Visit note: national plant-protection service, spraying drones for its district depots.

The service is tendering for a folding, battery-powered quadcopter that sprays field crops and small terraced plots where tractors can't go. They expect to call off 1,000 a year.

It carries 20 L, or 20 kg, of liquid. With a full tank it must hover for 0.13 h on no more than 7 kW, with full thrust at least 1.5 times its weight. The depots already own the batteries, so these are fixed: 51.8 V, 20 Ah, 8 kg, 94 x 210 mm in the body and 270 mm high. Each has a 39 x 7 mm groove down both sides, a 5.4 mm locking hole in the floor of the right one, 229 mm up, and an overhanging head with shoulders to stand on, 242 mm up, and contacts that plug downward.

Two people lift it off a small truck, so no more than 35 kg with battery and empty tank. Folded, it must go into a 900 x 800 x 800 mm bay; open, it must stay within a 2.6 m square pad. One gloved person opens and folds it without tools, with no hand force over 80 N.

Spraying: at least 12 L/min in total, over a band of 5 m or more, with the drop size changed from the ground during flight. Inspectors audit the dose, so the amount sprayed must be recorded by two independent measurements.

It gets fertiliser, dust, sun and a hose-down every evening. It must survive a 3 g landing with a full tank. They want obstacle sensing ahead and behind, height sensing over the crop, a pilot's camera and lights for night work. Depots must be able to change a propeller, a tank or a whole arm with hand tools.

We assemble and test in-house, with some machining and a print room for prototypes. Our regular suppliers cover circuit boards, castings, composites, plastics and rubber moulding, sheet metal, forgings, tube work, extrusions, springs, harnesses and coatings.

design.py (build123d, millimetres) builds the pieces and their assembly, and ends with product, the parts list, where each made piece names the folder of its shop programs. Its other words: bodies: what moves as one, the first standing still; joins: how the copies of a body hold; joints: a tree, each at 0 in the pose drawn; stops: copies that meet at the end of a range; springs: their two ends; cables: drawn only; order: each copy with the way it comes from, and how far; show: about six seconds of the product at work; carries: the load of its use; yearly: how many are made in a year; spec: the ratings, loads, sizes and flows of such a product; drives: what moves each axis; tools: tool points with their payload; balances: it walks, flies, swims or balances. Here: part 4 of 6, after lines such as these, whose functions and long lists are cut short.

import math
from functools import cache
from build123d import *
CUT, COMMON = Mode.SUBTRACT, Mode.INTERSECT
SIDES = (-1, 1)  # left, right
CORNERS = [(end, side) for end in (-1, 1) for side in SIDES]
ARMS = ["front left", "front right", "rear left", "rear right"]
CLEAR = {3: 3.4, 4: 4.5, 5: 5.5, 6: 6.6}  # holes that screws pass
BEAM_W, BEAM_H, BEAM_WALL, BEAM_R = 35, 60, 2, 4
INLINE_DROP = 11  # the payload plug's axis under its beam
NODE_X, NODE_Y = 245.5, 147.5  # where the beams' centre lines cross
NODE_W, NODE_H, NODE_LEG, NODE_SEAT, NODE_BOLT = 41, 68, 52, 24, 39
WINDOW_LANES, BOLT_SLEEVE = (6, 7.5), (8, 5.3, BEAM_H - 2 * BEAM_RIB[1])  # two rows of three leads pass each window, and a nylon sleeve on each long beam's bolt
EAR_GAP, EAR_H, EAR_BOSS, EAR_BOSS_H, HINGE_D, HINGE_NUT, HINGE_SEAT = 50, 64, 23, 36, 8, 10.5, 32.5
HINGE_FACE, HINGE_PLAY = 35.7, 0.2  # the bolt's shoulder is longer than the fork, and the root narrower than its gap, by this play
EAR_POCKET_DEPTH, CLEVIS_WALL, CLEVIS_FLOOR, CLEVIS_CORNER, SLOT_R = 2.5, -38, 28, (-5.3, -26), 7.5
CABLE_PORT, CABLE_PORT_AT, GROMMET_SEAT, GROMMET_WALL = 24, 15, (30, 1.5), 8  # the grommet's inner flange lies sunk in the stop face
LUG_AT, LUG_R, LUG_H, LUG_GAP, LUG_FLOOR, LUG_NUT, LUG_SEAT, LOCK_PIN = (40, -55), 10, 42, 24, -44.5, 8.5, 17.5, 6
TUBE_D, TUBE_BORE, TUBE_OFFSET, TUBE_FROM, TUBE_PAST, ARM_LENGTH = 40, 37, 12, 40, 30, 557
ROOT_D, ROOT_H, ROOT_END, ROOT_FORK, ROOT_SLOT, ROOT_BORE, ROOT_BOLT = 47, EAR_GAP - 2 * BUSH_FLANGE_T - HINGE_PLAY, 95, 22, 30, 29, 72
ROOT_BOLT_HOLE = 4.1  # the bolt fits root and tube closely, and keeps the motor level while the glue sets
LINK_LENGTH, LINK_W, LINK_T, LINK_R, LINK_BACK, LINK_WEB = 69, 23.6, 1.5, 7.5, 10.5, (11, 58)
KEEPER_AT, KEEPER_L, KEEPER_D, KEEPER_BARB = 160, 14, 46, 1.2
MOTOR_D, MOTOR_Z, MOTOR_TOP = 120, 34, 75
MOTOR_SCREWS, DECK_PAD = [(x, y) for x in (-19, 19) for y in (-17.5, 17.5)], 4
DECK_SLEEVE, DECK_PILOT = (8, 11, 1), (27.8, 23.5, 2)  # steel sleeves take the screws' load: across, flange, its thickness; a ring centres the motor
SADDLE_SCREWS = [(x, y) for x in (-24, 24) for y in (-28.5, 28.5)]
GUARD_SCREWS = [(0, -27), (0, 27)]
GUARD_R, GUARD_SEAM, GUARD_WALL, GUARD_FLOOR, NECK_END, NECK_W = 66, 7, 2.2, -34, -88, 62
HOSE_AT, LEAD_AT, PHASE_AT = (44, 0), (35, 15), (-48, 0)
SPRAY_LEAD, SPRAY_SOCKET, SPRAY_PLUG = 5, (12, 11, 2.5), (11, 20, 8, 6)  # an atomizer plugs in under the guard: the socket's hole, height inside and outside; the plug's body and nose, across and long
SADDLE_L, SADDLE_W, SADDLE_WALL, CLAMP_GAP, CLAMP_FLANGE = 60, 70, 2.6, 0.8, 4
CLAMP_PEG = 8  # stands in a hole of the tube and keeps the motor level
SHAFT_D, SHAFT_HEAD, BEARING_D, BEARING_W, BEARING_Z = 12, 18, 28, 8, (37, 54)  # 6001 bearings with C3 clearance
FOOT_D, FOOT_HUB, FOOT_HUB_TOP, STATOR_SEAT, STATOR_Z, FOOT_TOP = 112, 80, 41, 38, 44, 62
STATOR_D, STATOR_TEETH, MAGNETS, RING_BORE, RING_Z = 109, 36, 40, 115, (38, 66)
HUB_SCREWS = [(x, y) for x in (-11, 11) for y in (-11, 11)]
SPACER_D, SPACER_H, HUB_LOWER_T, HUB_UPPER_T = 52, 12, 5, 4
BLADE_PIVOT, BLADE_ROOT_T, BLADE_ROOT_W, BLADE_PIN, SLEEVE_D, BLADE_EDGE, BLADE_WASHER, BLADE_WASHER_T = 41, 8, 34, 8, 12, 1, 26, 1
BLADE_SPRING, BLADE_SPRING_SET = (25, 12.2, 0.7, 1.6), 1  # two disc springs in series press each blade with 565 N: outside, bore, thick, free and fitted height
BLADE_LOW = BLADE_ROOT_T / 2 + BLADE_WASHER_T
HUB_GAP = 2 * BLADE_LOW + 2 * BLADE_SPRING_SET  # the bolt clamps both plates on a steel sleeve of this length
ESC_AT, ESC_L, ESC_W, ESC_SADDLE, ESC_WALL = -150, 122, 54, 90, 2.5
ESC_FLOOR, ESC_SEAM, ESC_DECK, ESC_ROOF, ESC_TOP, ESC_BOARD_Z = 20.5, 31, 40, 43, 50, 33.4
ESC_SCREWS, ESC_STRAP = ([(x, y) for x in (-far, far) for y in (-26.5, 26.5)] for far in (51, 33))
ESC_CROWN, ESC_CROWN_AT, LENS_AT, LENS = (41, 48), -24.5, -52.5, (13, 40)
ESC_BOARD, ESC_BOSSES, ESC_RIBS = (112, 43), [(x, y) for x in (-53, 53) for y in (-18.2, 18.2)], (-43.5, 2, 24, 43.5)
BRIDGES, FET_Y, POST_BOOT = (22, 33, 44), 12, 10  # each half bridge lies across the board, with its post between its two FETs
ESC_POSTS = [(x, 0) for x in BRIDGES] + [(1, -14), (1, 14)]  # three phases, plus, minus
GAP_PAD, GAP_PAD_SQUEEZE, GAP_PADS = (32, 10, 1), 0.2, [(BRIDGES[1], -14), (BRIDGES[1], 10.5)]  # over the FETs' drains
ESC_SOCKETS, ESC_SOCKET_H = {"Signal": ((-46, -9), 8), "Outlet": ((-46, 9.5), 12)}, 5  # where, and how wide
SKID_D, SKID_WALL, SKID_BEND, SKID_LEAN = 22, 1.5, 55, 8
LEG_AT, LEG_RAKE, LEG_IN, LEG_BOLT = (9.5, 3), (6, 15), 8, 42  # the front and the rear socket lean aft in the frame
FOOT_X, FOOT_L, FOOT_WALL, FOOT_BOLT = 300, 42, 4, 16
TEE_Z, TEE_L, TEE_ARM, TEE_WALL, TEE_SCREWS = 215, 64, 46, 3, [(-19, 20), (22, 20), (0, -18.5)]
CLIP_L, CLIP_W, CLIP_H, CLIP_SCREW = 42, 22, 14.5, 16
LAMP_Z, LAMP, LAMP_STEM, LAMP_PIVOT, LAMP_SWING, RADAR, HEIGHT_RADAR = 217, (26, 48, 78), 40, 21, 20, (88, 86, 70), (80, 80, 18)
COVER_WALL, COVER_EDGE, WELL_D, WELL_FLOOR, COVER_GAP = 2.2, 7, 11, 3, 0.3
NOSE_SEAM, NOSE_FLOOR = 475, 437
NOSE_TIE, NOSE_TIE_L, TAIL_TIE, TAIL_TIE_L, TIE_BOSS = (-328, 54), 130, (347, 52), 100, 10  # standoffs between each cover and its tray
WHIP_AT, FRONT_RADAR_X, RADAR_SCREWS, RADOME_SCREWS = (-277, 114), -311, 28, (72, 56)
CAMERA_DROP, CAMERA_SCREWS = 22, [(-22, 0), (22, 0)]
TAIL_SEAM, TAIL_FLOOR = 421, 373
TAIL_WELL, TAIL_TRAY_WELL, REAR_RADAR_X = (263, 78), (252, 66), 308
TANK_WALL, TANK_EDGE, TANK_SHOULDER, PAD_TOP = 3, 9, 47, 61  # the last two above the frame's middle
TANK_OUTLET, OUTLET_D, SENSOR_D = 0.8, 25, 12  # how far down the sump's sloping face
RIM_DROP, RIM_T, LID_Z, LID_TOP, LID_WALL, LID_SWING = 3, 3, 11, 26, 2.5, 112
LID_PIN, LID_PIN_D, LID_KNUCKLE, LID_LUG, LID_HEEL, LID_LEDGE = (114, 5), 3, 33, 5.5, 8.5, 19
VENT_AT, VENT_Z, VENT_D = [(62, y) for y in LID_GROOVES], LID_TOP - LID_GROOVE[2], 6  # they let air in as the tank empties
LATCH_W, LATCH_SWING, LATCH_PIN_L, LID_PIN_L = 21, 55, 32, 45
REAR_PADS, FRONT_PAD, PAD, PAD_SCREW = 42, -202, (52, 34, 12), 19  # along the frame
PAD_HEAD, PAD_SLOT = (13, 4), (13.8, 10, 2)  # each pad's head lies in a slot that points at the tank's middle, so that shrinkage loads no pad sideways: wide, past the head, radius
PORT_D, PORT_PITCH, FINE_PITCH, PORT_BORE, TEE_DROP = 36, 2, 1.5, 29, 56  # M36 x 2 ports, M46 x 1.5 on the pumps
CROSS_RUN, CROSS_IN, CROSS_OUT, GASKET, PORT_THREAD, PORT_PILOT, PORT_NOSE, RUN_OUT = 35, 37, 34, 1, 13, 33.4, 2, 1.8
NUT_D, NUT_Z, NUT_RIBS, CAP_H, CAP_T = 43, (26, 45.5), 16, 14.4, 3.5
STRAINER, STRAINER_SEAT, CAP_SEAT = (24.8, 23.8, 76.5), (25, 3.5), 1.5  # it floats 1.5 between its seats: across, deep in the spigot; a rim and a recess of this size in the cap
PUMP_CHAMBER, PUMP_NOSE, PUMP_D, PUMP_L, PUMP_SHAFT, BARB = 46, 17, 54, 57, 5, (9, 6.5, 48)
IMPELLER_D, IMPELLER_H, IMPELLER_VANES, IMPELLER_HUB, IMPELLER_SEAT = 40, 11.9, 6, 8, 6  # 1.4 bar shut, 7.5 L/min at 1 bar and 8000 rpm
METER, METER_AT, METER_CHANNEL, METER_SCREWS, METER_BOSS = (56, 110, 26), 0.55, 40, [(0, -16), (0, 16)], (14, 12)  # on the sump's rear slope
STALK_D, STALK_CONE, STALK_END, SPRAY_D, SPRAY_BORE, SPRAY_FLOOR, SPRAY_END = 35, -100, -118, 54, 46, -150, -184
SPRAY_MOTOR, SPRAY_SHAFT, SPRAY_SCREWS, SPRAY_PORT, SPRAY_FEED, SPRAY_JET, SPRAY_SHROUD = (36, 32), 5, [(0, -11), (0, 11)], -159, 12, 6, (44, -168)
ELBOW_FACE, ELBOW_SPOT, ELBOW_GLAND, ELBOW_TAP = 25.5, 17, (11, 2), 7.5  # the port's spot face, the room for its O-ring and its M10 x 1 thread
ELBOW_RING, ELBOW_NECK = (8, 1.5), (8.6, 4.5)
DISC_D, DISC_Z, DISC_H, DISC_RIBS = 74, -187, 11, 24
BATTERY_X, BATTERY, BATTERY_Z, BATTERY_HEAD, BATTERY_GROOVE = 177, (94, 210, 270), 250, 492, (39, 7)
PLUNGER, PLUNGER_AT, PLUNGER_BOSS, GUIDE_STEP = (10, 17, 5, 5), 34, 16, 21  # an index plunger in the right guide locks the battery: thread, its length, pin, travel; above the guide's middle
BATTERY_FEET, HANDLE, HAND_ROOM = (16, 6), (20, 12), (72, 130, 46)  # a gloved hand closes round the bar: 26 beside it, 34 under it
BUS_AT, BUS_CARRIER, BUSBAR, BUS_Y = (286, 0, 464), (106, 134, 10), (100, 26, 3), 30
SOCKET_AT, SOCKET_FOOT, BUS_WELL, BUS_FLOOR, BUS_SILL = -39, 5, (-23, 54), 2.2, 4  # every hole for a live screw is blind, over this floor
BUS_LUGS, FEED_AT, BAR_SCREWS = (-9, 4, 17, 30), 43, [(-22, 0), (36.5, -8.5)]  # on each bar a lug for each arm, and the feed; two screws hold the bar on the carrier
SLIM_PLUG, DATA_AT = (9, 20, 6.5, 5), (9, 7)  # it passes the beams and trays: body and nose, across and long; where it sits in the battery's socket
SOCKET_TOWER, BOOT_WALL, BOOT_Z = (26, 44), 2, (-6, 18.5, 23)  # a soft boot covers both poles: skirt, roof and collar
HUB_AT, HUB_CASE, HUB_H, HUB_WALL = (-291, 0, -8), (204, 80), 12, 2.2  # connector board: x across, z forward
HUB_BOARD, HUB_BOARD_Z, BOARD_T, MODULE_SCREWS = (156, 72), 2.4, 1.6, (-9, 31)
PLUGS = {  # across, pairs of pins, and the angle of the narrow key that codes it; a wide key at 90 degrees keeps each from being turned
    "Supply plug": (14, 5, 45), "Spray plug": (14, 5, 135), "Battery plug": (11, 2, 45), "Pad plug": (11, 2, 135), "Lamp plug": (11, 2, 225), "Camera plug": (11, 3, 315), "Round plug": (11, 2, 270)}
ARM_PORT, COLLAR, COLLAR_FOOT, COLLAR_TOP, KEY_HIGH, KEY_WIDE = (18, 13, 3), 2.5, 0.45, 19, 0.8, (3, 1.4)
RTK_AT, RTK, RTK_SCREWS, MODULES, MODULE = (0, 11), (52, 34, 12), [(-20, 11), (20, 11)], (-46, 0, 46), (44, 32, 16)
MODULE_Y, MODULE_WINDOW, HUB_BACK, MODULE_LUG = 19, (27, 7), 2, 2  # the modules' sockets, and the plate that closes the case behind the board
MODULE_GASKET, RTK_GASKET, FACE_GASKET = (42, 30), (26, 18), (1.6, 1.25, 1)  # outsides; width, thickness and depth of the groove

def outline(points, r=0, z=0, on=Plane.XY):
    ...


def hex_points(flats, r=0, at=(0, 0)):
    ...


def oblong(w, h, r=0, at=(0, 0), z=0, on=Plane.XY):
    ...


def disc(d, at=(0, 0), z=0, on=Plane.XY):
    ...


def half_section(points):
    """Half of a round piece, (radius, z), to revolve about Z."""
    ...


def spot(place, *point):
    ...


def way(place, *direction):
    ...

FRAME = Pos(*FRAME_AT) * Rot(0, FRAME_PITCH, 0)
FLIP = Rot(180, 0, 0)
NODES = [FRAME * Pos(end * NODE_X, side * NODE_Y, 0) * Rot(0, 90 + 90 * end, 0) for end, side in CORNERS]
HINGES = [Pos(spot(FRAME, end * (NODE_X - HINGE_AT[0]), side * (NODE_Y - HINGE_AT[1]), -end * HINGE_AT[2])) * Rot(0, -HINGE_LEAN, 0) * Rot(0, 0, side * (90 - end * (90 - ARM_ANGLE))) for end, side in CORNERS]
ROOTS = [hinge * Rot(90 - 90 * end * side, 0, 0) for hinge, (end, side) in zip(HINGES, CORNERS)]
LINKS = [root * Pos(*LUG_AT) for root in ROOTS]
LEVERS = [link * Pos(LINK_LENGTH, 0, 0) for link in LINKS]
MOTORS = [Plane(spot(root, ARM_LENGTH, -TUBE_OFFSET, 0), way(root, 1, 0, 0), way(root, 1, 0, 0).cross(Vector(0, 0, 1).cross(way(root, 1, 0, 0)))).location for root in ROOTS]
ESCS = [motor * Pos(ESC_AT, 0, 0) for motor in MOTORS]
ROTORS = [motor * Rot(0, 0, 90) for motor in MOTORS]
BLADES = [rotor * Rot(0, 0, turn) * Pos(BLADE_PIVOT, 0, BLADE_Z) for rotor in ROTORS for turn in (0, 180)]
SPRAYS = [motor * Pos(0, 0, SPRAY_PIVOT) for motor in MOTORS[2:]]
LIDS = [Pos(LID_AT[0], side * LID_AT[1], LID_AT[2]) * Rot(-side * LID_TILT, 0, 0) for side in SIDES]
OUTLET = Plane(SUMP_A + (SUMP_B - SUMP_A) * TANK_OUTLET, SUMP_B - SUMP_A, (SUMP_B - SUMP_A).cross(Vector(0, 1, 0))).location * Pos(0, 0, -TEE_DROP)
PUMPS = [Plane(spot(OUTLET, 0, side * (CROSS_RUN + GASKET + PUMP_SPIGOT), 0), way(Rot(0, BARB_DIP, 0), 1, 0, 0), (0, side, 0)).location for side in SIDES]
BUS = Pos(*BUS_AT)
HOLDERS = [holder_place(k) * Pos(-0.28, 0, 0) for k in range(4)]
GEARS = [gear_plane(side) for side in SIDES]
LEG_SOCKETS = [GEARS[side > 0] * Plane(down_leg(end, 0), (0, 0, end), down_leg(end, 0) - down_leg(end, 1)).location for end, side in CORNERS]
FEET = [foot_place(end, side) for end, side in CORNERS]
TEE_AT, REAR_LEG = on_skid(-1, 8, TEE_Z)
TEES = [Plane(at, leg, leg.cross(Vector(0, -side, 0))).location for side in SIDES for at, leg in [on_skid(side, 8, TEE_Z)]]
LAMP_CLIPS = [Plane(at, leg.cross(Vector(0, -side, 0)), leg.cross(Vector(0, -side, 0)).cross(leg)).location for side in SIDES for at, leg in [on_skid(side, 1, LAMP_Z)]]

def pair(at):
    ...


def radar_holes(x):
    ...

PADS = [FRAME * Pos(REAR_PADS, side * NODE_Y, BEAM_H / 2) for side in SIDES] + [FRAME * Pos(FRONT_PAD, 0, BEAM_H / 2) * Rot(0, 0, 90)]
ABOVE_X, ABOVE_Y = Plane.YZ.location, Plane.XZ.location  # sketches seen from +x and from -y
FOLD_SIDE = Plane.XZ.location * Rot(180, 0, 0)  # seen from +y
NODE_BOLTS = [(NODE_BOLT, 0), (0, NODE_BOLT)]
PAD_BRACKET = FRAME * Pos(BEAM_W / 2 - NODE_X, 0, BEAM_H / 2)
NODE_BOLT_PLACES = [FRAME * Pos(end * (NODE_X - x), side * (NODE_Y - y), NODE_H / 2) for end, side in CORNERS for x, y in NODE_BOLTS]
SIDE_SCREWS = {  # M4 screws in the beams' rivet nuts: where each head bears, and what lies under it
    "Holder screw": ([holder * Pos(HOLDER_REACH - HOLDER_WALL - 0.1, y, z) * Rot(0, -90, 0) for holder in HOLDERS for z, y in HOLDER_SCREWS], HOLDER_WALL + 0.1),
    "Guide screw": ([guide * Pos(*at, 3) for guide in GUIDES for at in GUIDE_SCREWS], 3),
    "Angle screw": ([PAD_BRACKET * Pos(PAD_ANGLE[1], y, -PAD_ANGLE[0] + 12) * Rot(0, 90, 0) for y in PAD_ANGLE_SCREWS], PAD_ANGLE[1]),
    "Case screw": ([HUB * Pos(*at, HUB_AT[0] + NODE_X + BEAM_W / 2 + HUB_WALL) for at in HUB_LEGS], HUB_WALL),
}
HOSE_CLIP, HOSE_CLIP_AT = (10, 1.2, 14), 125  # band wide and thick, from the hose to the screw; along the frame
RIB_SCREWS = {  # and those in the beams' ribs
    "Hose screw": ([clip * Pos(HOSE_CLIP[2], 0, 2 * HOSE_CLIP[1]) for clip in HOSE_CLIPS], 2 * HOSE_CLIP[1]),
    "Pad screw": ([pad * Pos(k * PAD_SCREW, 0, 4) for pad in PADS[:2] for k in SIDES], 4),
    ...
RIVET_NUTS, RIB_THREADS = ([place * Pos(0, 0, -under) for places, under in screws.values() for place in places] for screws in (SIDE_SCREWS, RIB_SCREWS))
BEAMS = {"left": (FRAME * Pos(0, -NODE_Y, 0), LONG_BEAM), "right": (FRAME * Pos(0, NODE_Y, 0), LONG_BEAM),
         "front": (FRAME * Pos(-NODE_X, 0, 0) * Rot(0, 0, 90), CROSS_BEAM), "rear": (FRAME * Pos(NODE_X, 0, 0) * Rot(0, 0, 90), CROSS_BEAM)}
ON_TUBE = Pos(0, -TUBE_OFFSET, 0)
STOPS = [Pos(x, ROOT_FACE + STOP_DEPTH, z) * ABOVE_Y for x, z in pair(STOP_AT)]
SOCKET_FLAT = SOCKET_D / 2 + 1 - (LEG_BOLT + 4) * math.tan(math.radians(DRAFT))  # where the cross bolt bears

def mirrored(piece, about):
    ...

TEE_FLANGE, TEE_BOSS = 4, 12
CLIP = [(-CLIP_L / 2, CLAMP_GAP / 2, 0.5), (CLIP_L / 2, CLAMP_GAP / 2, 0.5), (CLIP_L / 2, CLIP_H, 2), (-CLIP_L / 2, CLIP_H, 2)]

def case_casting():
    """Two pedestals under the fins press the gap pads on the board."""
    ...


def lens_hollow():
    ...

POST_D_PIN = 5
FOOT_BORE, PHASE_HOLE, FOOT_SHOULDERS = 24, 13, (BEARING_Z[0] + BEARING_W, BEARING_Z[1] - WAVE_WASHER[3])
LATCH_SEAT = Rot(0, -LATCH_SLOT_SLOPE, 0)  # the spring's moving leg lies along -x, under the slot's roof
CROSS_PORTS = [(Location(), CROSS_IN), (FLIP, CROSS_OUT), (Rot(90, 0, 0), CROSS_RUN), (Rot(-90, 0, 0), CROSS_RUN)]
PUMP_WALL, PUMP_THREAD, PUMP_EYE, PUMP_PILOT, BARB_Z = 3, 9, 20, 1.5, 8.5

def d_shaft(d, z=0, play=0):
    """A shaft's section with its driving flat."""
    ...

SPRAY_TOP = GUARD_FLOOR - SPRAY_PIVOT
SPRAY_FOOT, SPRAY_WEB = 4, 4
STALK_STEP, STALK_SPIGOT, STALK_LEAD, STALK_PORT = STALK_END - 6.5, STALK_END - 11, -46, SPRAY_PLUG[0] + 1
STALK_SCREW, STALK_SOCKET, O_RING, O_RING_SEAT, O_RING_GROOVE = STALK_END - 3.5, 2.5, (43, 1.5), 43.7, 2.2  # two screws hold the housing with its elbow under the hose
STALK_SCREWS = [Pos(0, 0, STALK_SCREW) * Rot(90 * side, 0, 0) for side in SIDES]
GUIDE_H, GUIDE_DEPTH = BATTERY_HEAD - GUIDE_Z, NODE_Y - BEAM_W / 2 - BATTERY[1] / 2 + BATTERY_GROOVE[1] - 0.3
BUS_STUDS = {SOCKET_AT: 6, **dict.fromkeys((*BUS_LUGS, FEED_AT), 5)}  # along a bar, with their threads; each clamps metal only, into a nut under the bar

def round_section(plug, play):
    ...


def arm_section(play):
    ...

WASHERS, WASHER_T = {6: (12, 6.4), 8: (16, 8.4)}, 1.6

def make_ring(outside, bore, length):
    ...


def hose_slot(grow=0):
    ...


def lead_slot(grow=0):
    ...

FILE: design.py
@cache
def make_arm_tube():
    """Of the left arms; the root's bolt leans with the hinge."""
    start = TUBE_FROM - ARM_LENGTH
    with BuildPart() as tube:
        extrude(disc(TUBE_D, z=start, on=ABOVE_X), TUBE_PAST - start)
        extrude(disc(TUBE_BORE, z=start, on=ABOVE_X), TUBE_PAST - start, mode=CUT)
        extrude(disc(ROOT_BOLT_HOLE, (ROOT_BOLT, -TUBE_OFFSET), on=MOTORS[0].inverse() * ROOTS[0]), TUBE_D, both=True, mode=CUT)
        extrude(lead_slot(), TUBE_D, mode=CUT)
        extrude([disc(CLAMP_PEG + 0.2), hose_slot()], -TUBE_D, mode=CUT)
    return tube.part


def make_right_arm_tube():
    return mirrored(make_arm_tube(), Plane.XZ)


def make_tube_grommet(slot, blind=False):
    """It lines a slot under the tube; in the front arms' hose slots its skin is left shut."""
    with BuildPart() as grommet:
        extrude(slot(4), -TUBE_D)
        extrude(disc(TUBE_D, on=ABOVE_X), ARM_LENGTH, both=True, mode=CUT)
        extrude(slot(0.4), -TUBE_D)
        extrude(disc(TUBE_D + 2, on=ABOVE_X), ARM_LENGTH, both=True, mode=COMMON)
        extrude(disc(TUBE_BORE - 1, on=ABOVE_X), ARM_LENGTH, both=True, mode=CUT)
        extrude(slot(-2.4), 1 - TUBE_D / 2 if blind else -TUBE_D, mode=CUT)
    return grommet.part


def make_stator():
    tip, yoke, stack = STATOR_D / 2, 39, (45, 60)
    with BuildPart() as stator:
        add(Pos(0, 0, STATOR_Z) * make_ring(STATOR_SEAT + 7, STATOR_SEAT, FOOT_TOP - STATOR_Z))
        add(Pos(0, 0, stack[0]) * make_ring(2 * yoke, 2 * yoke - 9, stack[1] - stack[0]))
        with Locations((0, 0, sum(stack) / 2)):
            with PolarLocations(28, 6):
                Box(16, 4, 12)
            with PolarLocations((yoke + tip) / 2 - 1.2, STATOR_TEETH):
                Box(tip - yoke - 1, 5.8, 20)  # coils
            with PolarLocations(tip - 1.1, STATOR_TEETH):
                Box(2, 7.6, stack[1] - stack[0])  # pole shoes
    return stator.part


def make_magnet_ring():
    with BuildPart() as ring:
        add(Pos(0, 0, RING_Z[0]) * make_ring(MOTOR_D, RING_BORE, RING_Z[1] - RING_Z[0]))
        with Locations((0, 0, 52.5)), PolarLocations(RING_BORE / 2 - 1, MAGNETS):
            Box(2.6, 7.2, 16)
    return ring.part


def make_post_terminal():
    with BuildPart() as post:
        extrude(disc(POST_D_PIN), BOARD_T + 0.6)
        extrude(-disc(POST_BOOT), 9, taper=4)
    return post.part


def keyed(width, inset, z):
    """A controller socket's shell, or its mouth; one corner is cut off as the key."""
    x, y = 4.5 - inset, width / 2 - inset
    return outline([(-x, -y, 0.5), (x, -y, 0.5), (x, y - 1.6), (x - 1.6, y), (-x, y, 0.5)], z=z)


def make_controller_socket(width):
    with BuildPart() as socket:
        extrude(-keyed(width, 0, 0), ESC_SOCKET_H)
        extrude(-keyed(width, 1, -1), ESC_SOCKET_H, mode=CUT)
    return socket.part


def make_controller_plug(width):
    """Its soft nose seals in the socket, and its lead leaves toward +x."""
    with BuildPart() as plug:
        extrude(-keyed(width, 0.9, -1), ESC_SOCKET_H - 1)
        extrude(-keyed(width, 0, -ESC_SOCKET_H), 4.8)
    return plug.part


def make_gap_pad():
    with BuildPart() as pad:
        extrude(oblong(*GAP_PAD[:2], 1), GAP_PAD[2])
    return pad.part


def make_potting():
    board = ESC_BOARD_Z + BOARD_T
    with BuildPart() as resin:
        extrude(oblong(ESC_L - ESC_WALL, ESC_W - ESC_WALL, 4, z=ESC_SEAM + 0.3), board - ESC_SEAM - 0.3)
        extrude(oblong(LENS[0] + 1, LENS[1] - 12, 2, (LENS_AT, 0), board), ESC_ROOF - board)
        extrude(oblong(*ESC_BOARD, 2, z=ESC_SEAM), board + 1.5 - ESC_SEAM, mode=CUT)
        add(case_casting(), mode=CUT)
        add(Pos(LENS_AT, 0, ESC_ROOF) * lens_hollow())
    return resin.part


def make_push_plug(d, length, nose, reach):
    """Its soft nose seals in the socket below z = 0."""
    with BuildPart() as plug:
        revolve(half_section([(0, -reach), (nose / 2 - 0.3, -reach), (nose / 2 + 0.1, 1 - reach), (nose / 2 + 0.1, 0), (d / 2, 0), (d / 2, length * 0.6), (d / 3, length), (0, length)]), Axis.Z)
    return plug.part


def slim_socket(place):
    """The room for a slim plug's nose."""
    return place * Solid.extrude(disc(SLIM_PLUG[2]), (0, 0, -SLIM_PLUG[3]))


def make_atomizer_socket():
    """It snaps into the guard's floor from inside; the floor's underside is z = 0."""
    (hole, inside, outside), (_, _, nose, reach) = SPRAY_SOCKET, SPRAY_PLUG
    r = hole / 2
    with BuildPart() as socket:
        revolve(half_section([(0, -outside), (r - 0.4, -outside), (r + 0.6, 0), (r + 0.1, 0), (r + 0.1, GUARD_WALL), (r + 1.5, GUARD_WALL), (r + 1.5, GUARD_WALL + 1.5), (r - 0.5, GUARD_WALL + 1.5), (r - 2, inside), (0, inside)]), Axis.Z)
        extrude(disc(nose, z=-outside), reach, mode=CUT)
    return socket.part


def make_radar():
    length, width, high = RADAR
    top, bottom = Vector(3 - length / 2, 0, -3), Vector(-6 - length / 2, 0, -high - 4)
    with BuildPart() as radar:
        extrude(-oblong(length - 12, width - 4, 4, (6, 0)), high)
        extrude(outline([(14 - length / 2, -1), (top.X, top.Z, 2), (bottom.X, bottom.Z, 2), (6 - length / 2, -high - 6, 2)], on=ABOVE_Y), width / 2, both=True)
        with Locations([(x, side * (width / 2 - 2), -16) for x in (-14, 8, 30) for side in SIDES]):
            Box(3, 3, 12, mode=CUT)
        with Locations(Plane((top + bottom) / 2, (0, 1, 0), (top - bottom).cross(Vector(0, 1, 0)))), GridLocations(*RADOME_SCREWS, 2, 2):
            Cylinder(3, 4, mode=CUT)
            Cylinder(2.3, 3, align=(Align.CENTER, Align.CENTER, Align.MAX))  # the heads of the radome's screws
        extrude([disc(4, at) for at in radar_holes(0)], -10, mode=CUT)
        extrude([disc(3, at, -high) for at in CAMERA_SCREWS], 8, mode=CUT)
        add(slim_socket(Location()), mode=CUT)
    return radar.part


def saddle():
    """The tapped half of a tube clip."""
    with BuildPart() as half:
        extrude(outline(CLIP, on=ABOVE_Y), CLIP_W / 2, both=True)
        extrude(disc(SKID_D, on=ABOVE_Y), CLIP_W, both=True, mode=CUT)
        extrude([disc(4, (k * CLIP_SCREW, 0)) for k in SIDES], CLIP_H - 2, mode=CUT)
    return half.part


HEIGHT_SOCKET = Pos(HEIGHT_RADAR[0] / 2 + 1, 20, CLIP_H + HEIGHT_RADAR[2] / 2) * ABOVE_X


def make_height_radar():
    with BuildPart() as radar:
        add(saddle())
        extrude(oblong(*HEIGHT_RADAR[:2], 6, z=CLIP_H), HEIGHT_RADAR[2], taper=5)
        extrude(disc(SLIM_PLUG[0] + 2, on=HEIGHT_SOCKET), -5)
        add(slim_socket(HEIGHT_SOCKET), mode=CUT)
    return radar.part


def make_camera_yoke():
    with BuildPart() as yoke:
        extrude(-oblong(56, 44, 4), 3)
        extrude(outline([(-13, -1), (13, -1), (13, -CAMERA_DROP - 13, 12.9), (-13, -CAMERA_DROP - 13, 12.9)], z=13, on=ABOVE_Y), 9)
        extrude(disc(6, (0, -CAMERA_DROP), 13, ABOVE_Y), 7, mode=CUT)
        extrude([disc(CLEAR[3], at) for at in CAMERA_SCREWS], -3, mode=CUT)
    return yoke.part


def make_camera():
    with BuildPart() as camera:
        extrude(oblong(24, 24, 7, on=ABOVE_Y), 12.8, both=True)
        extrude(disc(5.9, on=ABOVE_Y), 19.8)
        extrude(disc(14, on=ABOVE_X), -17)
    return camera.part


def lamp_pin():
    """The headed pin of the lamp's friction hinge"""
    return Solid.revolve(half_section([(0, -7), (4.5, -7), (4.5, 9), (6, 9), (6, 13), (0, 13)]), 360, Axis.Z)


def make_lamp():
    deep, wide, high = LAMP
    with BuildPart() as lamp:
        extrude(oblong(wide, high, 5, on=ABOVE_X), deep / 2, both=True)
        with Locations(ABOVE_X * Pos(0, 0, -deep / 2)), GridLocations(20, 17, 2, 4):
            Cone(7.5, 4, 4, align=(Align.CENTER, Align.CENTER, Align.MIN), mode=CUT)  # reflectors
        with Locations(ABOVE_X * Pos(0, 0, deep / 2)), GridLocations(8, 1, 5, 1):
            Box(4, high, 10, mode=CUT)  # fins
        with Locations(Plane((0, -LAMP_PIVOT, 0), z_dir=(0, 1, 0))):
            add(lamp_pin(), mode=CUT)
    return lamp.part


def make_lamp_foot():
    with BuildPart() as foot:
        add(saddle())
        extrude(disc(13, z=CLIP_H), LAMP_STEM - CLIP_H - 5, taper=8)
        with Locations(Plane((0, 0, LAMP_STEM), z_dir=way(LAMP_CLIPS[0].inverse(), 0, 1, 0))):
            add(lamp_pin())
    return foot.part


def make_whip():
    with BuildPart() as whip:
        revolve(half_section([(0, 9), (4, 9), (4, 0), (6.5, 0), (6.5, -22), (4, -25), (3.8, -152, 3), (0, -152)]), Axis.Z)
    return whip.part


def make_puck(d, high):
    with BuildPart() as puck:
        extrude(-disc(d), high)
    return puck.part


def make_level_sensor():
    with BuildPart() as sensor:
        revolve(half_section([(0, -13), (9, -13), (11, -4), (11, 0), (SENSOR_D / 2 + 0.25, 0), (SENSOR_D / 2 + 0.25, TANK_WALL + 0.1), (SENSOR_D / 2 + 1, TANK_WALL + 0.1), (SENSOR_D / 2 - 0.5, 7), (0, 12)]), Axis.Z)
    return sensor.part


def make_weighing_pad():
    with BuildPart() as pad:
        extrude(oblong(*PAD[:2], 5), 4)
        extrude(oblong(28, PAD[1] - 4, 4), PAD[2])
        top, (d, high) = PAD_TOP - BEAM_H / 2, PAD_HEAD
        revolve(half_section([(0, 0), (4, 0), (4, top - high), (d / 2, top - high, high / 2 - 0.1), (d / 2, top, high / 2 - 0.1), (0, top)]), Axis.Z)
        extrude([disc(CLEAR[4], (k * PAD_SCREW, 0)) for k in SIDES], 4, mode=CUT)
    return pad.part


SOCKET_H = BATTERY_HEAD - BUS_AT[2] - BUSBAR[2] - 1  # the battery's weight stands on its guides
BATTERY_BLADES = [(-12, 3), (0, 2), (12, 3)]  # across, thickness
DATA_SOCKET = Pos(SOCKET_TOWER[0] / 2, *DATA_AT) * ABOVE_X


def make_battery_socket():
    with BuildPart() as socket:
        extrude(oblong(SOCKET_TOWER[0], 2 * BUS_Y + 20, 3), SOCKET_FOOT)
        extrude(oblong(*SOCKET_TOWER, 3), SOCKET_H)
        extrude([oblong(14, t, 0.5, (0, y), SOCKET_H) for y, t in BATTERY_BLADES], 11)
        extrude([disc(CLEAR[BUS_STUDS[SOCKET_AT]], (0, side * BUS_Y)) for side in SIDES], SOCKET_FOOT, mode=CUT)
        add(slim_socket(DATA_SOCKET), mode=CUT)
    return socket.part


def make_battery():
    (deep, wide, high), head, plug = BATTERY, BATTERY_HEAD - BATTERY_Z, BUS_AT[0] + SOCKET_AT - BATTERY_X
    with BuildPart() as battery:
        extrude(oblong(deep, wide, 8), head)
        extrude([oblong(BATTERY_GROOVE[0], 2 * BATTERY_GROOVE[1], at=(0, side * wide / 2)) for side in SIDES], head, mode=CUT)
        foot, recess = BATTERY_FEET
        extrude([oblong(deep - 2 * foot, wide), oblong(deep, wide - 2 * foot)], recess, mode=CUT)
        floor = wide / 2 - BATTERY_GROOVE[1]  # the ramp that pushes the plunger back, and the hole that it drops into
        extrude(outline([(floor - 7, 0), (floor + 1, 0), (floor + 1, recess + 22)], on=ABOVE_X), 5, both=True, mode=CUT)
        extrude(disc(PLUNGER[2] + 0.4, (0, head - GUIDE_H / 2 + PLUNGER_AT), -floor, ABOVE_Y), PLUNGER[3] + 1, mode=CUT)
        extrude(oblong(deep - 8, wide + 26, 10, (-4, 0), head), high - head, taper=4)
        extrude(oblong(plug + 15, 84, 6, ((plug + 15) / 2, 0), head), high - head - 2, taper=4)
        extrude(oblong(*HAND_ROOM[:2], 12, (-4, 0), high), -HAND_ROOM[2], mode=CUT)
        extrude(oblong(*HANDLE, 5, (-4, high - HANDLE[1] / 2), on=ABOVE_Y), HAND_ROOM[1] / 2 + 3, both=True)
        extrude(disc(14, (plug - 8, 24), high - 3), 2.5)  # power button
        extrude([oblong(14, t - 0.04, 0.5, (plug, y), head) for y, t in BATTERY_BLADES], 11, mode=CUT)
    return battery.part


def make_plunger_body():
    d, length, pin, _ = PLUNGER
    with BuildPart() as body:
        extrude(disc(d), -length)
        extrude(outline(hex_points(13)), 6)
        extrude(disc(pin + 0.06), length, both=True, mode=CUT)
    return body.part


def make_plunger_pin():
    _, length, pin, travel = PLUNGER
    r, tip = pin / 2, -length - travel
    with BuildPart() as plunger:
        revolve(half_section([(0, tip), (r - 0.4, tip), (r, tip + 0.4), (r, 6.3), (6.5, 6.3), (6.5, 14, 5), (11.5, 19.5, 2.5), (7, 26.3, 5), (0, 26.3)]), Axis.Z)
    return plunger.part


def gasket_ring(size, at=(0, 0), play=0):
    wide = FACE_GASKET[0]
    return oblong(size[0] + play, size[1] + play, 3, at) - oblong(size[0] - 2 * wide - play, size[1] - 2 * wide - play, 3 - wide, at)


def make_face_gasket(size):
    with BuildPart() as gasket:
        extrude(gasket_ring(size), FACE_GASKET[1])
    return gasket.part


MODULE_MIDDLE = sum(MODULE_SCREWS) / 2


def make_module():
    """A sealed module, seen from the case that it plugs into."""
    w, h, deep = MODULE
    with BuildPart() as module:
        extrude(-oblong(w, h, 3, (0, MODULE_MIDDLE)), deep)
        extrude(-oblong(10, MODULE_SCREWS[1] - MODULE_SCREWS[0] + 8, 4, (0, MODULE_MIDDLE)), MODULE_LUG)
        extrude(-oblong(w - 8, h - 8, 2, (0, MODULE_MIDDLE)), 5, mode=CUT)
        extrude(gasket_ring(MODULE_GASKET, (0, MODULE_MIDDLE), 0.8), -FACE_GASKET[2], mode=CUT)
        extrude([disc(3.2, (0, y)) for y in MODULE_SCREWS], -MODULE_LUG, mode=CUT)
        for inset, mode in ((0.4, Mode.ADD), (1.4, CUT)):  # its plug's shroud, round the board's socket
            extrude(oblong(MODULE_WINDOW[0] - inset, MODULE_WINDOW[1] - inset, 0.8, (0, MODULE_Y), HUB_BACK + HUB_BOARD_Z), -HUB_BACK - HUB_BOARD_Z - 5, mode=mode)
    return module.part


HUB_BOARD_TOP = HUB_BOARD_Z + BOARD_T
PLUG_IN, PLUG_SEAL, SEAL_PRESSED = HUB_BOARD_TOP + 3, 1.25, 0.25  # the head of each plug presses a flat seal on its collar
PLUG_HEAD, PLUG_TOP = COLLAR_TOP + PLUG_SEAL - SEAL_PRESSED, COLLAR_TOP + 11


def make_rtk_module():
    with BuildPart() as module:
        extrude(oblong(*RTK[:2], 3), RTK[2])
        extrude([disc(6.4, (x, 0), 3) for x, _ in RTK_SCREWS], RTK[2], mode=CUT)
        extrude([disc(3.2, (x, 0)) for x, _ in RTK_SCREWS], 3, mode=CUT)
        extrude(gasket_ring(RTK_GASKET, play=0.8), FACE_GASKET[2], mode=CUT)
        extrude(-oblong(11, 7.4), HUB_H - HUB_BOARD_TOP)  # its socket, over the board's pins
        extrude(-oblong(9, 6), HUB_H - HUB_BOARD_TOP, mode=CUT)
    return module.part


def latch_slots(reach):
    """They free two latch arms in a plug's body."""
    return [oblong(0.8, 4.2, at=(k * (reach - 1.4), 0), z=PLUG_IN) for k in SIDES] + [oblong(2, 0.6, at=(k * (reach - 0.5), j * 1.8), z=PLUG_IN) for k, j in CORNERS]


def latch_barbs(reach):
    """They catch under the case's roof."""
    roof = HUB_H - HUB_WALL
    return [outline([(k * x, z) for x, z in ((reach - 0.5, PLUG_IN), (reach, PLUG_IN), (reach + 0.5, roof - 0.5), (reach, roof), (reach - 0.5, roof))], on=ABOVE_Y) for k in SIDES]


def make_arm_plug():
    w, h, r = ARM_PORT
    with BuildPart() as plug:
        extrude(Pos(0, 0, PLUG_IN) * arm_section(-0.2), COLLAR_TOP - PLUG_IN)
        extrude(oblong(w - 0.4, h - 0.4, r, z=COLLAR_TOP), PLUG_SEAL)
        extrude(latch_slots(w / 2 - 0.1), 11, mode=CUT)
        extrude(latch_barbs(w / 2 - 0.1), 1, both=True)
        extrude(oblong(w + 11, h + 2 * COLLAR, r + COLLAR, (3, 0), PLUG_HEAD), PLUG_TOP - PLUG_HEAD, taper=5)
        extrude(oblong(10.6, 8.6, z=HUB_BOARD_TOP), 3)
        extrude(oblong(9, 7, z=HUB_BOARD_TOP), 9, mode=CUT)
    return plug.part


def make_round_plug(name):
    d, pairs, _ = PLUGS[name]
    with BuildPart() as plug:
        extrude(Pos(0, 0, PLUG_IN) * round_section(name, -0.2), COLLAR_TOP - PLUG_IN)
        extrude(disc(d - 0.4, z=COLLAR_TOP), PLUG_SEAL)
        extrude(latch_slots(d / 2 - 0.1), 11, mode=CUT)
        extrude(latch_barbs(d / 2 - 0.1), 1, both=True)
        extrude(disc(d + 2 * COLLAR, z=PLUG_HEAD), PLUG_TOP - PLUG_HEAD, taper=8)
        extrude(oblong(6.2, 2 * pairs + 2.2, 0.5, z=HUB_BOARD_TOP), 3)
        extrude(oblong(4.8, 2 * pairs + 0.8, z=HUB_BOARD_TOP), 9, mode=CUT)
    return plug.part


def make_arm_plug_seal():
    w, h, r = ARM_PORT
    with BuildPart() as seal:
        extrude(oblong(w + 2 * COLLAR - 0.6, h + 2 * COLLAR - 0.6, r + COLLAR - 0.3), PLUG_SEAL)
        extrude(oblong(w - 0.4, h - 0.4, r), PLUG_SEAL, mode=CUT)
    return seal.part


def make_plug_seal(d):
    return make_ring(d + 2 * COLLAR - 0.6, d - 0.4, PLUG_SEAL)


def make_port_cap():
    d = PLUGS["Round plug"][0]
    with BuildPart() as cap:
        extrude(disc(d + 0.35, z=HUB_H), COLLAR_TOP - HUB_H)
        extrude(disc(d + 2 * COLLAR, z=COLLAR_TOP - SEAL_PRESSED), 2.5, taper=8)
    return cap.part


def make_inline_plug():
    with BuildPart() as plug:
        revolve(half_section([(0, -45), (4, -45), (7, -28), (7, -6), (9, -6), (9, 8), (7, 8), (7, 28), (4, 45), (0, 45)]), Axis.Z)
        extrude(oblong(5, 16, at=(2.5 - INLINE_DROP, 0), z=-24), 48)  # cradle
    return plug.part


def make_pump_motor():
    nose, end = PUMP_NOSE + PUMP_THREAD, PUMP_NOSE + PUMP_THREAD + PUMP_L
    with BuildPart() as motor:
        revolve(half_section([(PUMP_SHAFT / 2 + 0.05, PUMP_NOSE), (PUMP_CHAMBER / 2, PUMP_NOSE), (PUMP_CHAMBER / 2, nose + 0.1), (PUMP_D / 2, nose + 0.1), (PUMP_D / 2, end - 11), (PUMP_D / 2 + 1, end - 11),
                         (PUMP_D / 2 + 1, end, 4), (0, end), (0, end - 12), (PUMP_SHAFT / 2 + 0.05, end - 12)]), Axis.Z)
    return motor.part


IMPELLER_Z = PUMP_NOSE - 1.5
PUMP_SHAFT_END = IMPELLER_Z - IMPELLER_SEAT


def make_pump_shaft():
    with BuildPart() as shaft:
        extrude(d_shaft(PUMP_SHAFT, PUMP_SHAFT_END), PUMP_NOSE - PUMP_SHAFT_END)
        extrude(disc(PUMP_SHAFT, z=PUMP_NOSE), PUMP_THREAD + PUMP_L - 12.1)
        extrude(disc(3, z=PUMP_SHAFT_END), 8, mode=CUT)
    return shaft.part


def make_disc_motor():
    with BuildPart() as motor:
        extrude(disc(SPRAY_MOTOR[0], z=SPRAY_FLOOR), SPRAY_MOTOR[1])
        extrude(disc(SPRAY_SHAFT + 0.1, z=SPRAY_FLOOR), SPRAY_MOTOR[1] - 3, mode=CUT)
        extrude([disc(3, at, SPRAY_FLOOR) for at in SPRAY_SCREWS], 8, mode=CUT)
    return motor.part


def make_disc_shaft():
    with BuildPart() as shaft:
        extrude(disc(SPRAY_SHAFT, z=DISC_Z), SPRAY_FLOOR + SPRAY_MOTOR[1] - 3.1 - DISC_Z)
        extrude(d_shaft(SPRAY_SHAFT, DISC_Z), -8)
        extrude(disc(3, z=DISC_Z - 8), 9, mode=CUT)
    return shaft.part


HOSE_D, HOSE_BORE, FITTING_BORE, ELBOW_TOP, VALVE_Z = 12, 8, 6, -136, (-101, -50)


def hose_barb(z, up):
    """From a fitting's shoulder to the tip of its barb."""
    r = HOSE_BORE / 2
    return [(r, z), (r, z + up * 6), (r + 0.45, z + up * 6), (r - 0.2, z + up * 11)]


ELBOW_SEAT = Pos(ELBOW_FACE, 0, SPRAY_PORT) * ABOVE_X
ELBOW_THREADS = [(-8, -2.5), (ELBOW_NECK[1] - 2.5, 8)]  # from the spot face: one in the housing, one for the lock nut; the O-ring lies on the neck between them
ELBOW_WASHER, ELBOW_NUT_H = 1, 5.5


def make_elbow():
    x, tip, shoulder = HOSE_AT[0], ELBOW_THREADS[0][0], ELBOW_THREADS[1][1]
    with BuildPart() as elbow:
        extrude(disc(ELBOW_NECK[0], z=tip, on=ELBOW_SEAT), shoulder - tip)
        for start, end in ELBOW_THREADS:
            extrude(disc(10, z=start, on=ELBOW_SEAT), end - start)
        extrude(disc(HOSE_D, z=shoulder, on=ELBOW_SEAT), x - ELBOW_FACE - shoulder)
        revolve(Pos(x, 0, 0) * half_section([(0, SPRAY_PORT - 6.5), (6.3, SPRAY_PORT - 6.5, 4), (6.3, ELBOW_TOP), *hose_barb(ELBOW_TOP, 1), (0, ELBOW_TOP + 11)]), Axis((x, 0, 0), (0, 0, 1)))
        extrude(disc(FITTING_BORE, z=tip, on=ELBOW_SEAT), x - ELBOW_FACE - tip, mode=CUT)
        extrude(disc(FITTING_BORE + 0.2, HOSE_AT, SPRAY_PORT - 3.5), ELBOW_TOP - SPRAY_PORT + 14.5, mode=CUT)
    return elbow.part


def make_elbow_nut():
    """With its back-up washer, which shuts the O-ring in."""
    with BuildPart() as nut:
        add(make_ring(ELBOW_SPOT - 1, ELBOW_NECK[0] + 0.1, ELBOW_WASHER))
        extrude(outline(hex_points(13), z=ELBOW_WASHER), ELBOW_NUT_H - ELBOW_WASHER)
        extrude(disc(10, z=ELBOW_WASHER), ELBOW_NUT_H, mode=CUT)
    return nut.part


def make_check_valve():
    low, high = VALVE_Z
    with BuildPart() as valve:
        revolve(half_section([(FITTING_BORE / 2, low - 11), *hose_barb(low, -1)[::-1], (6.3, low), (6.3, low + 10), (11.5, low + 26, 5), (11.5, low + 37, 4), (6.3, low + 41), (6.3, high),
                         *hose_barb(high, 1), (FITTING_BORE / 2, high + 11)]), Axis.Z)
    return valve.part


METER_FLOOR, METER_END = 4, METER[0] / 2 + 8


def make_flow_meter():
    long, wide, high = METER
    with BuildPart() as meter:
        extrude(oblong(long, wide, 6), high)
        for end, side in CORNERS:
            with Locations(Pos(0, side * METER_CHANNEL, high / 2) * Rot(0, 90 * end, 0)):
                add(Solid.revolve(half_section([(0, 0), (8, 0), (8, METER_END), *hose_barb(METER_END, 1), (0, METER_END + 11)]), 360, Axis.Z))
        extrude([disc(FITTING_BORE, (side * METER_CHANNEL, high / 2), on=ABOVE_X) for side in SIDES], long, both=True, mode=CUT)
        extrude([disc(10, at, METER_FLOOR) for at in METER_SCREWS], high, mode=CUT)
        extrude([disc(CLEAR[4], at) for at in METER_SCREWS], high, mode=CUT)
    return meter.part


def make_hose_clip():
    wide, thick, reach = HOSE_CLIP
    with BuildPart() as clip:
        extrude(disc(HOSE_D + 2 * thick, (0, HOSE_D / 2 + thick), on=ABOVE_Y), wide / 2, both=True)
        extrude(outline([(0, -wide / 2), (reach + wide / 2, -wide / 2, 4), (reach + wide / 2, wide / 2, 4), (0, wide / 2)]), 2 * thick)
        extrude(disc(HOSE_D, (0, HOSE_D / 2 + thick), on=ABOVE_Y), wide, both=True, mode=CUT)
        extrude(disc(4.4, (reach, 0)), 2 * thick, mode=CUT)
    return clip.part


# Where every copy stands
def each(places, *moves):
    return [place * move for place in places for move in moves or [Location()]]


def down(x=0, y=0, z=0):
    """A screw that points up, or a nut that hangs below."""
    return Pos(x, y, z) * FLIP


def by_hinge(x, y, move):
    return [hinge * Pos(x, y * end * side, 0) * move for hinge, (end, side) in zip(HINGES, CORNERS)]


def across(places, x, z, reach):
    """Screws and nuts along y, on either side."""
    return each(places, Pos(x, -reach, z) * Rot(90, 0, 0)), each(places, Pos(x, reach, z) * Rot(-90, 0, 0))


def over_washer(screw, z):
    """A shoulder screw whose head bears on a washer at this height."""
    return Pos(0, 0, z + WASHER_T - PIVOTS[screw][1])


PIVOTS = {"Hinge bolt": (HINGE_D, 70), "Link bolt": (LOCK_PIN, 40), "Lever bolt": (LOCK_PIN, 25), "Blade bolt": (BLADE_PIN, 20)}  # shoulder screws: nothing bears on a thread
LEVER_AT = (LUG_AT[0] + LINK_LENGTH, LUG_AT[1])

HUB_PLATE_Z = MOTOR_TOP + SPACER_H
BLADE_SEAT = HUB_PLATE_Z + HUB_LOWER_T
CROSS_TUBE = Pos(TEE_AT.X, 0, TEE_Z) * FLIP
CLIPS = [*LAMP_CLIPS, CROSS_TUBE]
RADARS = [Pos(FRONT_RADAR_X, 0, NOSE_FLOOR), Pos(REAR_RADAR_X, 0, TAIL_FLOOR) * Rot(0, 0, 180)]
YOKE = RADARS[0] * Pos(0, 0, -RADAR[2])
WHIPS = [Pos(*at, NOSE_FLOOR) for at in pair(WHIP_AT)]
FOOT_BOLTS, FOOT_NUTS = across(FEET, 0, FOOT_BOLT, SKID_D / 2 + FOOT_WALL)
PIVOT_WASHERS, PIVOT_BOLTS = across(SPRAYS, 0, 0, SPRAY_WEB)
BAR_TOP = BUSBAR[2]
LEAD_LUGS, FEED_LUGS, SOCKET_STUDS = ([BUS * Pos(x, side * BUS_Y, BAR_TOP) * Rot(0, 0, 90 - 90 * side) for side in SIDES for x in studs] for studs in (BUS_LUGS, [FEED_AT], [SOCKET_AT]))
LUGS, BATTERY_SOCKET = LEAD_LUGS + FEED_LUGS, BUS * Pos(SOCKET_AT, 0, BAR_TOP)
SPRAY_SOCKETS = each(MOTORS[2:], Pos(*LEAD_AT, GUARD_FLOOR))
NOSE_TIES, TAIL_TIES = ([Pos(*at, floor + COVER_WALL) for at in pair(tie)] for tie, floor in ((NOSE_TIE, NOSE_FLOOR), (TAIL_TIE, TAIL_FLOOR)))
INLINE = FRAME * Pos(-85, -NODE_Y - 6, -BEAM_H / 2 - INLINE_DROP) * Rot(0, 90, 0)
HERE, ON_COLLAR = [Location()], Pos(0, 0, COLLAR_TOP - SEAL_PRESSED / 2)
PLUG_SEALS = {"Large plug seal": PLUGS["Supply plug"][0], "Small plug seal": PLUGS["Round plug"][0]}
AT = {
    **{f"{which.capitalize()} beam": [place] for which, (place, _) in BEAMS.items()},
    "Left node": NODES[0::2], "Right node": NODES[1::2], "Node bolt": NODE_BOLT_PLACES, "Arm holder": HOLDERS,
    "Grommet": each(ROOTS, Pos(CABLE_PORT_AT, CLEVIS_WALL - GROMMET_SEAT[1], 0) * Rot(90, 0, 0)),
    "Window grommet": [place * Plane((-NODE_W / 2, 0, 0), (0, side, 0), (-1, 0, 0)).location for place, (_, side) in zip(NODES, CORNERS)],
    "Bolt sleeve": each(NODES, Pos(*NODE_BOLTS[0], -BOLT_SLEEVE[2] / 2)),
    **{name: places for name, (places, _) in (SIDE_SCREWS | RIB_SCREWS).items()}, "Rivet nut": RIVET_NUTS,
    "Skid": GEARS, **{f"{arm.capitalize()} socket": [place] for arm, place in zip(ARMS, LEG_SOCKETS)},
    "Leg bolt": each(LEG_SOCKETS, Pos(SOCKET_FLAT, 0, -LEG_BOLT) * Rot(0, 90, 0)), "Leg nut": each(LEG_SOCKETS, Pos(-SOCKET_FLAT, 0, -LEG_BOLT) * Rot(0, -90, 0)),
    "Foot": FEET, "Foot sleeve": across(FEET, 0, FOOT_BOLT, -SKID_D / 2)[0], "Foot bolt": FOOT_BOLTS, "Foot nut": FOOT_NUTS,
    "Tee cap": TEES, "Tee body": each(TEES, FLIP), "Tee screw": each(TEES, *[Pos(*at, TEE_FLANGE) for at in TEE_SCREWS]), "Cross tube": [CROSS_TUBE * Rot(90, 0, 0)],
    "Tube clip": each(CLIPS, FLIP), "Clip screw": each(CLIPS, *[down(k * CLIP_SCREW, 0, -CLIP_H) for k in SIDES]),
    "Height radar": [CROSS_TUBE], "Lamp foot": LAMP_CLIPS,
    "Lamp": [Pos(spot(clip, 0, 0, LAMP_STEM)) * Rot(90 + 90 * side, 0, 0) * Pos(0, LAMP_PIVOT, 0) for clip, side in zip(LAMP_CLIPS, SIDES)],
    # arms
    "Arm root": ROOTS, "Hinge bush": each(ROOTS, Pos(0, 0, ROOT_H / 2), down(z=-ROOT_H / 2)), "Arm tube": MOTORS[0::2], "Right arm tube": MOTORS[1::2], "Blind grommet": MOTORS[:2], "Hose grommet": MOTORS[2:],
    "Port grommet": each(MOTORS, FLIP), "Root grommet": each(ROOTS, ON_TUBE * Pos(ROOT_FORK, 0, 0) * ABOVE_X), "Stop buffer": each(ROOTS, *STOPS),
    "Hinge washer": each(HINGES, Pos(0, 0, HINGE_FACE)), "Hinge bolt": each(HINGES, over_washer("Hinge bolt", HINGE_FACE)), "Hinge nut": each(HINGES, over_washer("Hinge bolt", HINGE_FACE) * FLIP),
    "Root bolt": by_hinge(ROOT_BOLT, -TUBE_OFFSET, Pos(0, 0, ROOT_H / 2)), "Root nut": by_hinge(ROOT_BOLT, -TUBE_OFFSET, down(z=-ROOT_H / 2)),
    "Lock link": LINKS, "Link washer": by_hinge(*LUG_AT, Pos(0, 0, LUG_H / 2)), "Link bolt": by_hinge(*LUG_AT, over_washer("Link bolt", LUG_H / 2)), "Link nut": by_hinge(*LUG_AT, down(z=-LUG_SEAT)),
    "Lock lever": LEVERS, "Lever washer": by_hinge(*LEVER_AT, Pos(0, 0, LINK_W / 2)), "Lever bolt": by_hinge(*LEVER_AT, over_washer("Lever bolt", LINK_W / 2)), "Lever nut": by_hinge(*LEVER_AT, down(z=-LINK_W / 2)),
    "Lever keeper": each(ROOTS, Plane((KEEPER_AT, -TUBE_OFFSET, 0), (0, -1, 0), (1, 0, 0)).location),
    "Controller tray": ESCS, "Controller clamp": ESCS, "Controller case": ESCS, "Controller board": each(ESCS, Pos(0, 0, ESC_BOARD_Z)),
    "Lamp lens": each(ESCS, Pos(LENS_AT, 0, ESC_ROOF)), "Post terminal": each(ESCS, *[Pos(*at, ESC_BOARD_Z) for at in ESC_POSTS]),
    **{f"{use} {half}": each(ESCS, Pos(*at, ESC_BOARD_Z)) for use, (at, _) in ESC_SOCKETS.items() for half in ("socket", "plug")}, "Potting": ESCS,
    "Gap pad": each(ESCS, *[Pos(*at, ESC_BOARD_Z + BOARD_T) for at in GAP_PADS]), "Board screw": each(ESCS, *[down(*at, ESC_BOARD_Z) for at in ESC_BOSSES]),
    "Controller screw": each(ESCS, *[down(*at, ESC_FLOOR) for at in ESC_SCREWS]),
    "Motor base": MOTORS, "Motor clamp": MOTORS, "Motor guard": MOTORS,
    "Deck sleeve": each(MOTORS, *[Pos(*at, MOTOR_Z - DECK_PAD) for at in MOTOR_SCREWS]), "Motor screw": each(MOTORS, *[down(*at, MOTOR_Z - DECK_PAD - DECK_SLEEVE[2]) for at in MOTOR_SCREWS]),
    "Saddle screw": each(MOTORS, *[down(*at, -CLAMP_GAP / 2 - CLAMP_FLANGE) for at in SADDLE_SCREWS]), "Strap screw": each(ESCS, *[down(*at, -CLAMP_GAP / 2 - CLAMP_FLANGE) for at in ESC_STRAP]),
    "Guard screw": each(MOTORS[:2], *[down(*at, GUARD_FLOOR) for at in GUARD_SCREWS]),
    "Motor foot": MOTORS, "Stator": MOTORS, "Wave washer": each(MOTORS, Pos(0, 0, FOOT_SHOULDERS[1])), "Bearing outer ring": each(MOTORS, *[Pos(0, 0, z) for z in BEARING_Z]), "Bearing inner ring": each(MOTORS, *[Pos(0, 0, z) for z in BEARING_Z]),
    "Bearing spacer": each(ROTORS, Pos(0, 0, BEARING_Z[0] + BEARING_W)), "Motor shaft": ROTORS, "Motor bell": ROTORS, "Magnet ring": ROTORS, "Shaft washer": each(ROTORS, down(z=BEARING_Z[0])), "Shaft screw": each(ROTORS, down(z=BEARING_Z[0] - 1.2)),
    "Hub spacer": each(ROTORS, Pos(0, 0, MOTOR_TOP)), "Hub plate": each(ROTORS, Pos(0, 0, HUB_PLATE_Z)), "Hub screw": each(ROTORS, *[Pos(*at, BLADE_SEAT) for at in HUB_SCREWS]),
    "Hub bridge": each(ROTORS, Pos(0, 0, BLADE_SEAT + HUB_GAP)), "Blade sleeve": each(BLADES, Pos(0, 0, -BLADE_LOW)),
    "Blade washer": each(BLADES, Pos(0, 0, -BLADE_LOW)), "Thrust washer": each(BLADES, Pos(0, 0, BLADE_ROOT_T / 2)),
    "Blade spring": each(BLADES, *[Pos(0, 0, BLADE_LOW + BLADE_SPRING_SET) * turn * Pos(0, 0, -BLADE_SPRING[3]) for turn in (Location(), FLIP)]),
    "Blade bolt": each(BLADES, Pos(0, 0, HUB_GAP - BLADE_LOW + HUB_UPPER_T - PIVOTS["Blade bolt"][1])),
    "Nut washer": each(BLADES, down(z=-BLADE_LOW - HUB_LOWER_T)), "Blade nut": each(BLADES, down(z=-BLADE_LOW - HUB_LOWER_T - WASHER_T)),
    "Clockwise blade": BLADES[:2] + BLADES[6:], "Anticlockwise blade": BLADES[2:6],
    # atomizers
    "Atomizer bracket": SPRAYS, "Bracket screw": each(SPRAYS, *[down(*at, SPRAY_TOP - SPRAY_FOOT - 0.17) for at in GUARD_SCREWS]), "Pivot bolt": PIVOT_BOLTS, "Pivot washer": PIVOT_WASHERS,
    "Pivot spring": each(PIVOT_WASHERS, Pos(0, 0, 1.6)), "Pivot nut": each(PIVOT_WASHERS, Pos(0, 0, 2.1)), "Lead grommet": each(SPRAYS, Pos(0, STALK_D / 2 - 5.5, STALK_LEAD) * FOLD_SIDE),
    "Atomizer socket": SPRAY_SOCKETS, "Atomizer plug": each(SPRAY_SOCKETS, down(z=-SPRAY_SOCKET[2])),
    "Atomizer stalk": SPRAYS, "Atomizer housing": SPRAYS, "Disc motor": SPRAYS, "Disc shaft": SPRAYS, "Shaft seal": each(SPRAYS, Pos(0, 0, SPRAY_SHROUD[1])),
    "Stalk seal": each(SPRAYS, Pos(0, 0, STALK_STEP - O_RING_GROOVE / 2)), "Stalk screw": each(SPRAYS, *[place * Pos(0, 0, SPRAY_D / 2) for place in STALK_SCREWS]),
    "Sealing washer": each(SPRAYS, *[down(*at, SPRAY_SHROUD[1]) for at in SPRAY_SCREWS]), "Disc motor screw": each(SPRAYS, *[down(*at, SPRAY_SHROUD[1] - 1) for at in SPRAY_SCREWS]), "Spray disc": each(SPRAYS, Pos(0, 0, DISC_Z)), "Disc screw": each(SPRAYS, down(z=DISC_Z - DISC_H)),
    "Elbow": SPRAYS, "Elbow nut": each(SPRAYS, ELBOW_SEAT), "Elbow seal": each(SPRAYS, ELBOW_SEAT * Pos(0, 0, -ELBOW_GLAND[1] / 2)), "Short hose": each(SPRAYS, Pos(*HOSE_AT, ELBOW_TOP)), "Check valve": each(SPRAYS, Pos(*HOSE_AT)),
    # tank and pumps
    "Tank": HERE, "Weighing pad": PADS, "Pad bracket": [PAD_BRACKET], "Front pad screw": each(PADS[2:], *[Pos(k * PAD_SCREW, 0, 4) for k in SIDES]),
    "Lid frame": LIDS, "Lid": LIDS, "Lid seal": each(LIDS, Pos(0, 0, RIM_T)), "Lid latch": each(LIDS, Pos(-LID_PIN[0], 0, LID_PIN[1])),
    "Lid pin": across(LIDS, *LID_PIN, -LID_PIN_L / 2)[0], "Latch pin": across(LIDS, -LID_PIN[0], LID_PIN[1], -LATCH_PIN_L / 2)[0],
    "Latch spring": each(LIDS, Pos(-LID_PIN[0], 0, LID_PIN[1]) * LATCH_SEAT), "Breather valve": each(LIDS, *[Pos(*at, VENT_Z) for at in VENT_AT]),
    "Outlet spigot": [OUTLET], "Outlet saddle": [OUTLET * Pos(0, 0, TEE_DROP)], "Union nut": [OUTLET * turn * Pos(0, 0, length - CROSS_IN) for turn, length in CROSS_PORTS if turn is not FLIP], "Outlet tee": [OUTLET], "Drain cap": [OUTLET * down(z=CAP_H - CAP_T - CROSS_OUT - GASKET)], "Strainer": [OUTLET * Pos(0, 0, -CROSS_OUT - GASKET - CAP_SEAT)],
    "Port gasket": [OUTLET * turn * Pos(0, 0, length - 0.1) for turn, length in CROSS_PORTS], "Pump gasket": each(PUMPS, Pos(0, 0, PUMP_NOSE - 1.1)),
